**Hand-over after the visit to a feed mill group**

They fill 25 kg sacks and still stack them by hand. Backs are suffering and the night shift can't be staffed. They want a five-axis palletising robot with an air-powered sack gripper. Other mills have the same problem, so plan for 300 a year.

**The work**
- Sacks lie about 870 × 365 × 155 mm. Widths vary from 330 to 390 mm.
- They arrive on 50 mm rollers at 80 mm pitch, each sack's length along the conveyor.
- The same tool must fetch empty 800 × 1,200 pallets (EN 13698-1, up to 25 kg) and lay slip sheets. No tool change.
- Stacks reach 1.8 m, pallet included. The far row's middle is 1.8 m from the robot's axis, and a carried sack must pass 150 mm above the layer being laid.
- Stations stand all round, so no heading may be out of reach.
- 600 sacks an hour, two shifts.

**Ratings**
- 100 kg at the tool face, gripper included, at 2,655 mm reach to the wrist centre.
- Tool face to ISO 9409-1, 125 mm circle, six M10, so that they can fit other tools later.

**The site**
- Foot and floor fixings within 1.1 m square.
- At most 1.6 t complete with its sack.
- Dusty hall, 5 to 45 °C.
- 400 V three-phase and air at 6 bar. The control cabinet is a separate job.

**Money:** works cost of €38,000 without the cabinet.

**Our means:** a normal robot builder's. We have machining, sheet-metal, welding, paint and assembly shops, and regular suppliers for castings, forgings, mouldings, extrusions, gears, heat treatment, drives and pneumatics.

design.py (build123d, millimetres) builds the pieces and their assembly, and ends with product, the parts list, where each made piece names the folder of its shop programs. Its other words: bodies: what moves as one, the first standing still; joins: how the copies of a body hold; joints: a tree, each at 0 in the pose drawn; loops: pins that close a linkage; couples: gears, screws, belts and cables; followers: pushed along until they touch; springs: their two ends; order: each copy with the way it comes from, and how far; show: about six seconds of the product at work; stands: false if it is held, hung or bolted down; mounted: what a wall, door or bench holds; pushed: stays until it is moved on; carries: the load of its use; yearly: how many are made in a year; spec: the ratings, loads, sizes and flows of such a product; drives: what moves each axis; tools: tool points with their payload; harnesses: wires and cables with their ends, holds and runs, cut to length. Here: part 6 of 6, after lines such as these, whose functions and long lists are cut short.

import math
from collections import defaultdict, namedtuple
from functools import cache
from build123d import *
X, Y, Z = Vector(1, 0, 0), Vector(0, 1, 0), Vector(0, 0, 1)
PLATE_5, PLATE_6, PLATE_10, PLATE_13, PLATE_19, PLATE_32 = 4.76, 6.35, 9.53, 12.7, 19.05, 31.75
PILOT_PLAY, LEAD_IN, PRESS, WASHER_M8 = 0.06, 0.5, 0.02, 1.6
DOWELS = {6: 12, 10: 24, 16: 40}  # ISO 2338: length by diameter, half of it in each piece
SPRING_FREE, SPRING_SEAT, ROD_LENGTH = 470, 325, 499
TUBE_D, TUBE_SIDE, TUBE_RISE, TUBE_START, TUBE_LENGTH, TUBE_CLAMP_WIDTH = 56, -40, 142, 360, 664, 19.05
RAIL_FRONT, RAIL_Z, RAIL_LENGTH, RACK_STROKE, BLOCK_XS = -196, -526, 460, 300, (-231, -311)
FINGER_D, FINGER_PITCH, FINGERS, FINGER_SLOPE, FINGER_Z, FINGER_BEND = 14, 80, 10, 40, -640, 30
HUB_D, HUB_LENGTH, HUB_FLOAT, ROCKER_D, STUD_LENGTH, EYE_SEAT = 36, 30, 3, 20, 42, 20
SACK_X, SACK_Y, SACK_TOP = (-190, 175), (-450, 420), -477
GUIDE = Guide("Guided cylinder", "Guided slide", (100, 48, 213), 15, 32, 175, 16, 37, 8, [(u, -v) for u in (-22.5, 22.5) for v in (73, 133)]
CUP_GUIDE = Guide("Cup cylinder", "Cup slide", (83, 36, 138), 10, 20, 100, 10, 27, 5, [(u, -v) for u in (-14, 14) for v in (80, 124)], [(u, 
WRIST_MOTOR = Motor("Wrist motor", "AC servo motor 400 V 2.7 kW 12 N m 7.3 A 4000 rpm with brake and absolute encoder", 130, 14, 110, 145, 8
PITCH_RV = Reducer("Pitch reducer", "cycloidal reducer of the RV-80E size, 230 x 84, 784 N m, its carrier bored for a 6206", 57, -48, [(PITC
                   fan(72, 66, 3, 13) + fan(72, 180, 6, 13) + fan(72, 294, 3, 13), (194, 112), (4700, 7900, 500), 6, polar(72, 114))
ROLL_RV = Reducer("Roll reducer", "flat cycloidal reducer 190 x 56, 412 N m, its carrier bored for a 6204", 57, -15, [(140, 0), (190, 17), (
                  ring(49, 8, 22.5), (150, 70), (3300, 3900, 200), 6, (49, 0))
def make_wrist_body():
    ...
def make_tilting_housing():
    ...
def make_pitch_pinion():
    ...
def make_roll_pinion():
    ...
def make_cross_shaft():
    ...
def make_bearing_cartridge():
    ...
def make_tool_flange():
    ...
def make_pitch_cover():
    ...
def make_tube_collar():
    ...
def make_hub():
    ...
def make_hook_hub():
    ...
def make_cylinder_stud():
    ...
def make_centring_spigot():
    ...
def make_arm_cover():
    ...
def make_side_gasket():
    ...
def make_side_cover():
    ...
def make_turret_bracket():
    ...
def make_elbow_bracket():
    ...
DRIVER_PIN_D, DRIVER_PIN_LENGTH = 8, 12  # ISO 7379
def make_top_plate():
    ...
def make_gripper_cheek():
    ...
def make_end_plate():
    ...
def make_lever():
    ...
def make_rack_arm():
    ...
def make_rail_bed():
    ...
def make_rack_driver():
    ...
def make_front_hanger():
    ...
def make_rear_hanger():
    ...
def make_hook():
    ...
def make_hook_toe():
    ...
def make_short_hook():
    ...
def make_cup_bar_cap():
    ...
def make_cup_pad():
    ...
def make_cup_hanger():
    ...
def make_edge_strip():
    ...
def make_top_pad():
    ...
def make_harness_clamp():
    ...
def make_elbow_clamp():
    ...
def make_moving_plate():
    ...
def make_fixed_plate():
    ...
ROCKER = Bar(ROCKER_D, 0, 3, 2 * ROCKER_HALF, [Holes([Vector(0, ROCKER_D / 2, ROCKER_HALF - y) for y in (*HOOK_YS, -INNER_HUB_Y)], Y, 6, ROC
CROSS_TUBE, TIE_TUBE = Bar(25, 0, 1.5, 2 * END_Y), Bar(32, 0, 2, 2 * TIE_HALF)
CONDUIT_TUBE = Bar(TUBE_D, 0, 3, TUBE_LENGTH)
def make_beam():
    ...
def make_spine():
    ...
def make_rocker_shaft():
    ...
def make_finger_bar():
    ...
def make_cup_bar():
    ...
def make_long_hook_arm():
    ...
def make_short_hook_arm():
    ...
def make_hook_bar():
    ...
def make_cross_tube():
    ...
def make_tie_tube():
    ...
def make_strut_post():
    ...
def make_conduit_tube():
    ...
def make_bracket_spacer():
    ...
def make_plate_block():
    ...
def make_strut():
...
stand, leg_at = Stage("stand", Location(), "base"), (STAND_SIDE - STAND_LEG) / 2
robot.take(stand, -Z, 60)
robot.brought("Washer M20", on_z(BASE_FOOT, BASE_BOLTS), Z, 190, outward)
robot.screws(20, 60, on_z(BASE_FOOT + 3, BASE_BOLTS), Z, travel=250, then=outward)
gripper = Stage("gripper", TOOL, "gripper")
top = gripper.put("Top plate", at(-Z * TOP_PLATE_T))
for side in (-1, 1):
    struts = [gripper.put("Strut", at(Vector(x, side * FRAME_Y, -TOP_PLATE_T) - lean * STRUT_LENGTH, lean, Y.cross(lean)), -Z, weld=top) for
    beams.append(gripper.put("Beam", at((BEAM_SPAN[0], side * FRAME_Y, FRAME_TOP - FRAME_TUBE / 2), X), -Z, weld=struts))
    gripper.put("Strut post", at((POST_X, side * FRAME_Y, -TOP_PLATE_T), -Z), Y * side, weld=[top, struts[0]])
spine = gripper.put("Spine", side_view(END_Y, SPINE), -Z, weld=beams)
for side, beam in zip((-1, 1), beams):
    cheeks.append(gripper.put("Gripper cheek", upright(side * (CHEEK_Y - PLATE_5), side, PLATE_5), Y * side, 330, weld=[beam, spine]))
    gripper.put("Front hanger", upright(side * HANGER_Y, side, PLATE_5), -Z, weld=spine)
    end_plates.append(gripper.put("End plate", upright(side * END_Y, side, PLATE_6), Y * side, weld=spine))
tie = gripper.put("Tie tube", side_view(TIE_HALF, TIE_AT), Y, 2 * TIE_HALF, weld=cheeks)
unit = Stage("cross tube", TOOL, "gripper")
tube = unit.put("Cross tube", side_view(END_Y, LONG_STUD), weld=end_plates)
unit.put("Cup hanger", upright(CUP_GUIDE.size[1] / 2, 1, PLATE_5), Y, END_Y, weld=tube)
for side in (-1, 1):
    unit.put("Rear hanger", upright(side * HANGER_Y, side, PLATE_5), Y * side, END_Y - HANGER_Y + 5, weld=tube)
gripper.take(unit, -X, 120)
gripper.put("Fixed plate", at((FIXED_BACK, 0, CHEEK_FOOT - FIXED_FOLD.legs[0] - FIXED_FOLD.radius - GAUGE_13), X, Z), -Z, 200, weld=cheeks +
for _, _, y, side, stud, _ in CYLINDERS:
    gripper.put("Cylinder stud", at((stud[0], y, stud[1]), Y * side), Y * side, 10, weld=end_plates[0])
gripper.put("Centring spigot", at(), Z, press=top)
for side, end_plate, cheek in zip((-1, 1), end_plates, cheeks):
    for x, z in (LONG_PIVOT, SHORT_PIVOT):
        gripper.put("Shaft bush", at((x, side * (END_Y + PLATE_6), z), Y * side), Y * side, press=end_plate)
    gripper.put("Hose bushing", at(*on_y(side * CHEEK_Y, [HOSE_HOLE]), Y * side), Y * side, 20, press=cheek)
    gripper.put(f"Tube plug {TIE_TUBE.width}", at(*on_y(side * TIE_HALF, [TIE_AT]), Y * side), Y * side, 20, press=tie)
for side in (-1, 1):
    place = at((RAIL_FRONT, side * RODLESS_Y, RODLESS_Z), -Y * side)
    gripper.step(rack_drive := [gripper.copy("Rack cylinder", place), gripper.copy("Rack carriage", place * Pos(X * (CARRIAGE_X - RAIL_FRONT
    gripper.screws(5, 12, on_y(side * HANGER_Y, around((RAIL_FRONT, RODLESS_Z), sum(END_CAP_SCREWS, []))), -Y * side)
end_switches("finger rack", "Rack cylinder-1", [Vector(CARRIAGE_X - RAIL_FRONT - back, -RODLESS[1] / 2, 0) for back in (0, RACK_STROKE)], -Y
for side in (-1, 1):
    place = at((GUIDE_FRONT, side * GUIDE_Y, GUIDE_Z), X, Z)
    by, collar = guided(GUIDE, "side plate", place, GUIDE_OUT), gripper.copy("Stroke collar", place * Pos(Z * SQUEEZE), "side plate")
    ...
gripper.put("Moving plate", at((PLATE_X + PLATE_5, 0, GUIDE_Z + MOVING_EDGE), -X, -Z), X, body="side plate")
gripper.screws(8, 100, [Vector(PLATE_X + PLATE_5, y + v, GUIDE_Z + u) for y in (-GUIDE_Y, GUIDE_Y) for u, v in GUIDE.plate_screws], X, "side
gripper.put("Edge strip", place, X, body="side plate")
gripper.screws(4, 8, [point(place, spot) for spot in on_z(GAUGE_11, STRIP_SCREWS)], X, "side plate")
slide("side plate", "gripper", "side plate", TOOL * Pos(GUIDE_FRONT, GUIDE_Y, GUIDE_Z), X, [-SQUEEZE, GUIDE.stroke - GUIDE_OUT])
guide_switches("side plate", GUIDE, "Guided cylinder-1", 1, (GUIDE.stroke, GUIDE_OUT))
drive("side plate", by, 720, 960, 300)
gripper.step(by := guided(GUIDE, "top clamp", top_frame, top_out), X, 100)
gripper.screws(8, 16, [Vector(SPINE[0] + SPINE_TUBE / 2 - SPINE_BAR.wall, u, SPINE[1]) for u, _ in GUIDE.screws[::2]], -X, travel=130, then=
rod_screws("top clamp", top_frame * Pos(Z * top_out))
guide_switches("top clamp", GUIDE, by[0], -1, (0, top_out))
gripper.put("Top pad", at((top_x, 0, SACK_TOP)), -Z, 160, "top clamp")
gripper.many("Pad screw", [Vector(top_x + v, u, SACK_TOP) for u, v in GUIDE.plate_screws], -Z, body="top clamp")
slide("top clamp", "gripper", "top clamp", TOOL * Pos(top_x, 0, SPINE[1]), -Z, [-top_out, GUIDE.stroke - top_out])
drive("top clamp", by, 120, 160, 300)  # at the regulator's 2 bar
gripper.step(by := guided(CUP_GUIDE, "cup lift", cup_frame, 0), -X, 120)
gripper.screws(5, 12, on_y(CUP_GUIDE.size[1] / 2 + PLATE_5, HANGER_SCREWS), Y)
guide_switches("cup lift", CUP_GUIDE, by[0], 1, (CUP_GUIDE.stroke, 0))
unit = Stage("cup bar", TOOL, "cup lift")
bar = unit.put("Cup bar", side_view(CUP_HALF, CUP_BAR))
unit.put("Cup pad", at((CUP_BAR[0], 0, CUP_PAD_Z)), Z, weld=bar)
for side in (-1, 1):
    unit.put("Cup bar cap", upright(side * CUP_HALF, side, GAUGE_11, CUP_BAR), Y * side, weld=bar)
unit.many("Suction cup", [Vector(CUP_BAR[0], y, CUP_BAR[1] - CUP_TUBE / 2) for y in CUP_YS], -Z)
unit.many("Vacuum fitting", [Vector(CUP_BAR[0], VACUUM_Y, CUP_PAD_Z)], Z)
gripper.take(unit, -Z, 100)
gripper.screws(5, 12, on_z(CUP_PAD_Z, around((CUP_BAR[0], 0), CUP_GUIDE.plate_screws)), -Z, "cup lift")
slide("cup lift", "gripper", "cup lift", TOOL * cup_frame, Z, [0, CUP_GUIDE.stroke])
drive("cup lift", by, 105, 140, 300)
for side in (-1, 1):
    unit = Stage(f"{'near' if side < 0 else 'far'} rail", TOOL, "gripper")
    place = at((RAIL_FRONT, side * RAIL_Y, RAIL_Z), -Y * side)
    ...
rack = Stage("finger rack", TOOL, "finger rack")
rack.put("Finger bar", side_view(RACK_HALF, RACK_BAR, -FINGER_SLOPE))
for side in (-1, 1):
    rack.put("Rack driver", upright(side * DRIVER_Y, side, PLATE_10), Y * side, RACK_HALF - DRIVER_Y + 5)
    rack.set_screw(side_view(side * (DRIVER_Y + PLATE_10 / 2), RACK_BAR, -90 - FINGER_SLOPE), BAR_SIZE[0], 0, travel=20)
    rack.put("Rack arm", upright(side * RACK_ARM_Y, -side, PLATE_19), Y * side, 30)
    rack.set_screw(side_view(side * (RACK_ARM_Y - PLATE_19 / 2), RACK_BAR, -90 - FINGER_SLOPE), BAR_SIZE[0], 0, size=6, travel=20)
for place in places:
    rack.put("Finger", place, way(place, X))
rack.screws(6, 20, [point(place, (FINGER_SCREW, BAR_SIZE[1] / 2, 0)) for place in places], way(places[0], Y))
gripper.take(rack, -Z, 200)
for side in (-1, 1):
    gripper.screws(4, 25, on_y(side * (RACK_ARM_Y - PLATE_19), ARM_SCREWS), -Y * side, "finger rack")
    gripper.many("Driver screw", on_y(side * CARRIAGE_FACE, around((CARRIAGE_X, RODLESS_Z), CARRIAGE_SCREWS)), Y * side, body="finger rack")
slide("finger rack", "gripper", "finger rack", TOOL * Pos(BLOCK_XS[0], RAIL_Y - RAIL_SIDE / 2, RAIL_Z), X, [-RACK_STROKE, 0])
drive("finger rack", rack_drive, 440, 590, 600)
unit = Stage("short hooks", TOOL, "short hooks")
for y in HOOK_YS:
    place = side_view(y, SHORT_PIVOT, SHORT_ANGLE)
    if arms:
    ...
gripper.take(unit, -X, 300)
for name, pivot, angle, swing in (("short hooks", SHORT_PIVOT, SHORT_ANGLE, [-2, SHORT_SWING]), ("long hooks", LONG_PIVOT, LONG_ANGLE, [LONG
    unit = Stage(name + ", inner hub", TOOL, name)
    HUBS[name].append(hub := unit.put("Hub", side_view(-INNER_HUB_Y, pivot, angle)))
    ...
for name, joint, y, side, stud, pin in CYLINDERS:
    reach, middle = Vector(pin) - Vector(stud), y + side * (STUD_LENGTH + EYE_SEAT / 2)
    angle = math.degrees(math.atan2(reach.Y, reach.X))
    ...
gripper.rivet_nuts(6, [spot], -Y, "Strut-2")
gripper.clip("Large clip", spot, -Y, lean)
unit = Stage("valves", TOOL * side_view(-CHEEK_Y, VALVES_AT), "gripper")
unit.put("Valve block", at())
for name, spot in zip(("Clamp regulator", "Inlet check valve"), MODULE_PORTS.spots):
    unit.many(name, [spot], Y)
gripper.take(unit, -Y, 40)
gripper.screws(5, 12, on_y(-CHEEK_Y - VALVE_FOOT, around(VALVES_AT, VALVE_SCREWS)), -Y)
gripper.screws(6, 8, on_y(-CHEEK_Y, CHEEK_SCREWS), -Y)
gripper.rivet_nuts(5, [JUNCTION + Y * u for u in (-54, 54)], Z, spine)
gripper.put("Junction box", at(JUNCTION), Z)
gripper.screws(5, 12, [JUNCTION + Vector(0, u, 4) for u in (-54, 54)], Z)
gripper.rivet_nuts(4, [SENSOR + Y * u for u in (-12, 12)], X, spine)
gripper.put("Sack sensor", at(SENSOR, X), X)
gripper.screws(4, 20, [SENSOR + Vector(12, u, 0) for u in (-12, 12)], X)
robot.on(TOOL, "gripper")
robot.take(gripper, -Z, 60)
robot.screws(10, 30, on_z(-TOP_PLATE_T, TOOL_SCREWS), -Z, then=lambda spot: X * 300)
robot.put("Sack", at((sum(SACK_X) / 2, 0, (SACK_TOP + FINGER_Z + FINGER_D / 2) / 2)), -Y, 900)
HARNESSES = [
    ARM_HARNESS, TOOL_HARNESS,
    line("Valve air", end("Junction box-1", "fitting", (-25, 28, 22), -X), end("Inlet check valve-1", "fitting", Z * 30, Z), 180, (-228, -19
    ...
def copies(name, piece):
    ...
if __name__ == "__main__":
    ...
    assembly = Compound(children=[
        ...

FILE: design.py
        *copies("End screw", make_socket_head(-12, [(6, 0), (10.5, 1.5), (8, 3.3)], 4)),  # End screw
        *copies("Bed screw", make_socket_head(-20, [(8, 0), (14, 2), (10.5, 4.4)], 5)),  # Bed screw
        *copies("Wrist motor", make_motor(WRIST_MOTOR)),  # Wrist motor
        *copies("Wrist motor rotor", make_motor_rotor(WRIST_MOTOR)),  # Wrist motor rotor
        *copies("Wrist motor brake", make_motor_brake(WRIST_MOTOR)),  # Wrist motor brake
        *copies("Wrist motor encoder", make_motor_encoder(WRIST_MOTOR)),  # Wrist motor encoder
        PLACES["Pitch pinion"][0] * make_pitch_pinion(),  # Pitch pinion-1
        PLACES["Roll pinion"][0] * make_roll_pinion(),  # Roll pinion-1
        PLACES["Tilting housing"][0] * make_tilting_housing(),  # Tilting housing-1
        PLACES["Roll reducer case"][0] * make_reducer_case(ROLL_RV),  # Roll reducer case-1
        PLACES["Roll reducer carrier"][0] * make_reducer_carrier(ROLL_RV),  # Roll reducer carrier-1
        PLACES["Roll reducer input"][0] * make_reducer_input(ROLL_RV),  # Roll reducer input-1
        PLACES["Wrist body"][0] * make_wrist_body(),  # Wrist body-1
        PLACES["Bearing 6910 inner"][0] * make_bearing_ring("6910", False),  # Bearing 6910 inner-1
        PLACES["Bearing 6910 outer"][0] * make_bearing_ring("6910", True),  # Bearing 6910 outer-1
        PLACES["Pitch reducer case"][0] * make_reducer_case(PITCH_RV),  # Pitch reducer case-1
        PLACES["Pitch reducer carrier"][0] * make_reducer_carrier(PITCH_RV),  # Pitch reducer carrier-1
        PLACES["Pitch reducer input"][0] * make_reducer_input(PITCH_RV),  # Pitch reducer input-1
        PLACES["Pitch cover"][0] * make_pitch_cover(),  # Pitch cover-1
        *copies("Bearing cartridge", make_bearing_cartridge()),  # Bearing cartridge
        *copies("Cross shaft", make_cross_shaft()),  # Cross shaft
        *copies("Bearing 6002 inner", make_bearing_ring("6002", False)),  # Bearing 6002 inner
        *copies("Bearing 6002 outer", make_bearing_ring("6002", True)),  # Bearing 6002 outer
        PLACES["Side gasket"][0] * make_side_gasket(),  # Side gasket-1
        PLACES["Side cover"][0] * make_side_cover(),  # Side cover-1
        PLACES["Tool flange"][0] * make_tool_flange(),  # Tool flange-1
        PLACES["Dowel"][0] * make_round(0, [(10, DOWELS[10])]),  # Dowel-1
        *copies("Middle diamond pin", make_diamond_pin(10, DIAMOND_PLAY)),  # Middle diamond pin
        *copies("Small diamond pin", make_diamond_pin(6, DIAMOND_PLAY)),  # Small diamond pin
        PLACES["Large dowel"][0] * make_round(0, [(16, DOWELS[16])]),  # Large dowel-1
        PLACES["Diamond pin"][0] * make_diamond_pin(16),  # Diamond pin-1
        *copies("Washer M8", make_round(0, [(16, WASHER_M8)], [(8.4, WASHER_M8)])),  # Washer M8
        *copies("Tube clamp", make_tube_clamp()),  # Tube clamp
        *copies("Tube ring", make_tube_ring()),  # Tube ring
        PLACES["Conduit tube"][0] * make_conduit_tube(),  # Conduit tube-1
        PLACES["Tube collar"][0] * make_tube_collar(),  # Tube collar-1
        *copies("Set screw M6x8", make_socket_head(-8, [(6, 0)], 3)),  # Set screw M6x8
        PLACES["Tube grommet"][0] * make_round(-10, [(TUBE_D - 2 * CONDUIT_TUBE.wall + 2 * PRESS, 0), (TUBE_D, 3)], [(44, 3)]),  # Tube grommet-1
        PLACES["Conduit gland"][0] * make_conduit_gland(),  # Conduit gland-1
        PLACES["Turret bracket"][0] * make_turret_bracket(),  # Turret bracket-1
        *copies("Harness clamp", make_harness_clamp()),  # Harness clamp
        PLACES["Elbow bracket"][0] * make_elbow_bracket(),  # Elbow bracket-1
        PLACES["Elbow clamp"][0] * make_elbow_clamp(),  # Elbow clamp-1
        *copies("Bracket spacer", make_bracket_spacer()),  # Bracket spacer
        PLACES["Arm cover"][0] * make_arm_cover(),  # Arm cover-1
        PLACES["Top plate"][0] * make_top_plate(),  # Top plate-1
        PLACES["Centring spigot"][0] * make_centring_spigot(),  # Centring spigot-1
        *copies("Strut", make_strut()),  # Strut
        *copies("Beam", make_beam()),  # Beam
        PLACES["Spine"][0] * make_spine(),  # Spine-1
        *copies("Gripper cheek", make_gripper_cheek()),  # Gripper cheek
        *copies("End plate", make_end_plate()),  # End plate
        PLACES["Cup bar"][0] * make_cup_bar(),  # Cup bar-1
        *copies("Cup bar cap", make_cup_bar_cap()),  # Cup bar cap
        PLACES["Cup pad"][0] * make_cup_pad(),  # Cup pad-1
        PLACES["Cup hanger"][0] * make_cup_hanger(),  # Cup hanger-1

        PLACES["Cup cylinder"][0] * make_guided_cylinder(CUP_GUIDE),  # Cup cylinder-1
        PLACES["Cup slide"][0] * make_guided_slide(CUP_GUIDE),  # Cup slide-1
        PLACES["Cross tube"][0] * make_cross_tube(),  # Cross tube-1
        PLACES["Tie tube"][0] * make_tie_tube(),  # Tie tube-1
        *copies("Tube plug 32", make_tube_plug(TIE_TUBE)),  # Tube plug 32
        *copies("Strut post", make_strut_post()),  # Strut post
        *copies("Hose bushing", make_round(-PLATE_5 - 1, [(22 + 2 * PRESS, 0), (26, 1.5)], [(18, 1.5)])),  # Hose bushing
        PLACES["Fixed plate"][0] * make_fixed_plate(),  # Fixed plate-1
        *copies("Cylinder stud", make_cylinder_stud()),  # Cylinder stud
        *copies("Shaft bush", make_round(-PLATE_6, [(23 + 2 * PRESS, 0), (30, 2.2)], [(ROCKER_D + 0.25, 2.2)])),  # Shaft bush
        *copies("Guided cylinder", make_guided_cylinder(GUIDE)),  # Guided cylinder
        *copies("Guided slide", make_guided_slide(GUIDE)),  # Guided slide
        *copies("Stroke collar", make_round(0, [(28, 12)], [(16 - 2 * PRESS, 12)])),  # Stroke collar
        *copies("Plate block", make_plate_block()),  # Plate block
        PLACES["Moving plate"][0] * make_moving_plate(),  # Moving plate-1
        PLACES["Edge strip"][0] * make_edge_strip(),  # Edge strip-1
        PLACES["Top pad"][0] * make_top_pad(),  # Top pad-1
        *copies("Pad screw", make_pad_screw()),  # Pad screw
        PLACES["Finger bar"][0] * make_finger_bar(),  # Finger bar-1
        *copies("Rack arm", make_rack_arm()),  # Rack arm
        *copies("Rack driver", make_rack_driver()),  # Rack driver
        *copies("Driver screw", make_socket_head(-11, [(6, 0), (DRIVER_PIN_D, DRIVER_PIN_LENGTH), (13, DRIVER_PIN_LENGTH + 5.5)], 4)),  # Driver screw
        *copies("Rail bed", make_rail_bed()),  # Rail bed
        *copies("Ball rail", make_ball_rail()),  # Ball rail
        *copies("Rail block", make_rail_block()),  # Rail block
        *copies("Front hanger", make_front_hanger()),  # Front hanger
        *copies("Rear hanger", make_rear_hanger()),  # Rear hanger
        *copies("Slot switch", make_slot_switch()),  # Slot switch
        *copies("Band switch", make_band_switch()),  # Band switch
        *copies("Switch band", make_switch_band()),  # Switch band
        *copies("Flow control", make_round(-6, [(10, 0), (13, 16), (6, 22), (9, 30)])),  # Flow control
        *copies("Rack cylinder", make_rack_cylinder()),  # Rack cylinder
        *copies("Rack carriage", make_rack_carriage()),  # Rack carriage
        *copies("Hub", make_hub()),  # Hub
        *copies("Hub washer", make_round(0, [(30, 2)], [(ROCKER_D + 0.25, 2)])),  # Hub washer
        *copies("Finger", make_finger()),  # Finger
        *copies("Lever", make_lever()),  # Lever
        *copies("Rocker shaft", make_rocker_shaft()),  # Rocker shaft
        *copies("Tube plug 20", make_tube_plug(ROCKER)),  # Tube plug 20
        *copies("Spring pin", make_round(-HUB_D / 2, [(6, HUB_D / 2)], [(3.6, HUB_D / 2)])),  # Spring pin
        *copies("Hook hub", make_hook_hub()),  # Hook hub
        *copies("Short hook arm", make_short_hook_arm()),  # Short hook arm
        *copies("Hook", make_hook()),  # Hook
        *copies("Hook toe", make_hook_toe()),  # Hook toe
        PLACES["Hook bar"][0] * make_hook_bar(),  # Hook bar-1
        *copies("Short hook", make_short_hook()),  # Short hook
        *copies("Long hook arm", make_long_hook_arm()),  # Long hook arm
        *copies("Cylinder", make_cylinder()),  # Cylinder
        *copies("Cylinder rod", make_cylinder_rod()),  # Cylinder rod
        *copies("Cylinder rear cap", make_cylinder_cap()),  # Cylinder rear cap
        *copies("Cylinder front cap", make_cylinder_cap()),  # Cylinder front cap
        *copies("Shoulder screw", make_socket_head(-16, [(10, 0), (12, EYE_SEAT), (18, EYE_SEAT + 9)], 6)),  # Shoulder screw
        *copies("Lock nut", make_hex_fitting(0, [(15, 5)], 10, 16, 5)),  # Lock nut
        *copies("Suction cup", make_suction_cup()),  # Suction cup
        PLACES["Vacuum fitting"][0] * make_hex_fitting(-6, [(10, 0), (12, 18)], 4, 13, 6),  # Vacuum fitting-1
        PLACES["Rivet nut M6"][0] * make_rivet_nut(6),  # Rivet nut M6-1
        PLACES["Valve block"][0] * make_valve_block(),  # Valve block-1
        PLACES["Clamp regulator"][0] * make_valve_module(16),  # Clamp regulator-1
        PLACES["Inlet check valve"][0] * make_valve_module(8),  # Inlet check valve-1
        *copies("Rivet nut M5", make_rivet_nut(5)),  # Rivet nut M5
        PLACES["Junction box"][0] * make_junction_box(),  # Junction box-1
        *copies("Rivet nut M4", make_rivet_nut(4)),  # Rivet nut M4
        PLACES["Sack sensor"][0] * make_sack_sensor(),  # Sack sensor-1
        PLACES["Sack"][0] * make_sack(),  # Sack-1
        PLACES["O-ring 70"][0] * make_o_ring(70),  # O-ring 70-1
        PLACES["O-ring 100"][0] * make_o_ring(100),  # O-ring 100-1
        *copies("O-ring 112", make_o_ring(112)),  # O-ring 112
        *copies("O-ring 116", make_o_ring(116)),  # O-ring 116
        *copies("O-ring 122", make_o_ring(122)),  # O-ring 122
        *copies("O-ring 150", make_o_ring(150)),  # O-ring 150
        PLACES["O-ring 186"][0] * make_o_ring(186),  # O-ring 186-1
        PLACES["O-ring 194"][0] * make_o_ring(194),  # O-ring 194-1
        PLACES["O-ring 198"][0] * make_o_ring(198),  # O-ring 198-1
        PLACES["O-ring 200"][0] * make_o_ring(200),  # O-ring 200-1
        PLACES["O-ring 273"][0] * make_o_ring(273),  # O-ring 273-1
        PLACES["O-ring 307"][0] * make_o_ring(307),  # O-ring 307-1
        PLACES["O-ring 323"][0] * make_o_ring(323),  # O-ring 323-1
        PLACES["O-ring 400"][0] * make_o_ring(400),  # O-ring 400-1
        *copies("Screw M4x8", make_screw(4, 8)),  # Screw M4x8
        *copies("Screw M4x12", make_screw(4, 12)),  # Screw M4x12
        *copies("Screw M4x20", make_screw(4, 20)),  # Screw M4x20
        *copies("Screw M4x25", make_screw(4, 25)),  # Screw M4x25
        *copies("Screw M5x12", make_screw(5, 12)),  # Screw M5x12
        *copies("Screw M5x16", make_screw(5, 16)),  # Screw M5x16
        *copies("Screw M6x8", make_screw(6, 8)),  # Screw M6x8
        *copies("Screw M6x10", make_screw(6, 10)),  # Screw M6x10
        *copies("Screw M6x12", make_screw(6, 12)),  # Screw M6x12
        *copies("Screw M6x16", make_screw(6, 16)),  # Screw M6x16
        *copies("Screw M6x20", make_screw(6, 20)),  # Screw M6x20
        *copies("Screw M6x25", make_screw(6, 25)),  # Screw M6x25
        *copies("Screw M8x16", make_screw(8, 16)),  # Screw M8x16
        *copies("Screw M8x25", make_screw(8, 25)),  # Screw M8x25
        *copies("Screw M8x30", make_screw(8, 30)),  # Screw M8x30
        *copies("Screw M8x45", make_screw(8, 45)),  # Screw M8x45
        *copies("Screw M8x55", make_screw(8, 55)),  # Screw M8x55
        *copies("Screw M8x100", make_screw(8, 100)),  # Screw M8x100
        PLACES["Screw M8x110"][0] * make_screw(8, 110),  # Screw M8x110-1
        PLACES["Screw M8x120"][0] * make_screw(8, 120),  # Screw M8x120-1
        *copies("Screw M10x30", make_screw(10, 30)),  # Screw M10x30
        *copies("Screw M10x35", make_screw(10, 35)),  # Screw M10x35
        *copies("Screw M12x30", make_screw(12, 30)),  # Screw M12x30
        *copies("Screw M12x35", make_screw(12, 35)),  # Screw M12x35
        *copies("Screw M12x40", make_screw(12, 40)),  # Screw M12x40
        *copies("Screw M12x45", make_screw(12, 45)),  # Screw M12x45
        *copies("Screw M12x55", make_screw(12, 55)),  # Screw M12x55
        *copies("Screw M16x55", make_screw(16, 55)),  # Screw M16x55
        *copies("Screw M16x65", make_screw(16, 65)),  # Screw M16x65
        *copies("Screw M16x130", make_screw(16, 130)),  # Screw M16x130
        *copies("Screw M20x60", make_screw(20, 60)),  # Screw M20x60
    ])

product = {
    "name": "Five-axis palletizing robot with sack gripper",
    "yearly": 300,
    "pieces": PIECES,
    "bodies": dict(BODIES),
    "joins": JOINS,
    "joints": JOINTS,
    "loops": LOOPS,
    "couples": COUPLES,
    "followers": [{"joint": "stop block", "between": [stop_block, "Turret-1"], "pushed": True}],
    "springs": [{"copy": copy, "from": ["balancer rod", point(BALANCER, Z * ROD_SHOULDER)], "to": ["balancer", point(BALANCER, Z * SPRING_SEAT)]} for copy in SPRINGS],
    "drives": DRIVES,
    # The flange is rated 100 kg, which leaves a 25 kg sack beside this gripper. The drives are worked out for 40
    "tools": [{"on": "Top plate-1", "at": point(TOOL, Z * (SACK_TOP + FINGER_Z) / 2), "payload_kg": 40}],
    "carries": [{"on": [f"Finger-{k + 1}" for k in range(FINGERS)], "newtons": 400}],
    "harnesses": HARNESSES,
    "order": robot.steps,
    "stands": False,
    "mounted": [f"Stand foot-{k + 1}" for k in range(4)],
    "show": [
        {"move": {"swivel": 70, "shoulder": 20, "elbow": -35, "pitch": 15, "roll": 45}, "seconds": 1.6},
        {"move": {"shoulder": 58, "elbow": -43, "pitch": -15, "roll": 90}, "seconds": 1.3},
        {"move": {"top clamp": -40, "side plate": 35, "finger rack": -RACK_STROKE}, "seconds": 0.9},
        {"move": {"top clamp": 0, "side plate": 0, "finger rack": 0}, "seconds": 0.9},
        {"move": {"swivel": -30, "shoulder": 15, "elbow": -45, "pitch": 30, "roll": -40}, "seconds": 1.8},
        {"move": {"swivel": 0, "shoulder": 0, "elbow": 0, "pitch": 0, "roll": 0}, "seconds": 1.2}],
    "spec": {"grams": 1150000 + 170000 + 73000 + 25000,
             "flows": [{"of": "air", "bar": 0.6, "in": point(place_of("Suction cup-1"), Z * 20), "out": point(place_of("Vacuum fitting-1"), Z * 10), "bore": 4}],
             "volts": 400, "mates": [["Tool flange-1", "PCD 125"]]}}
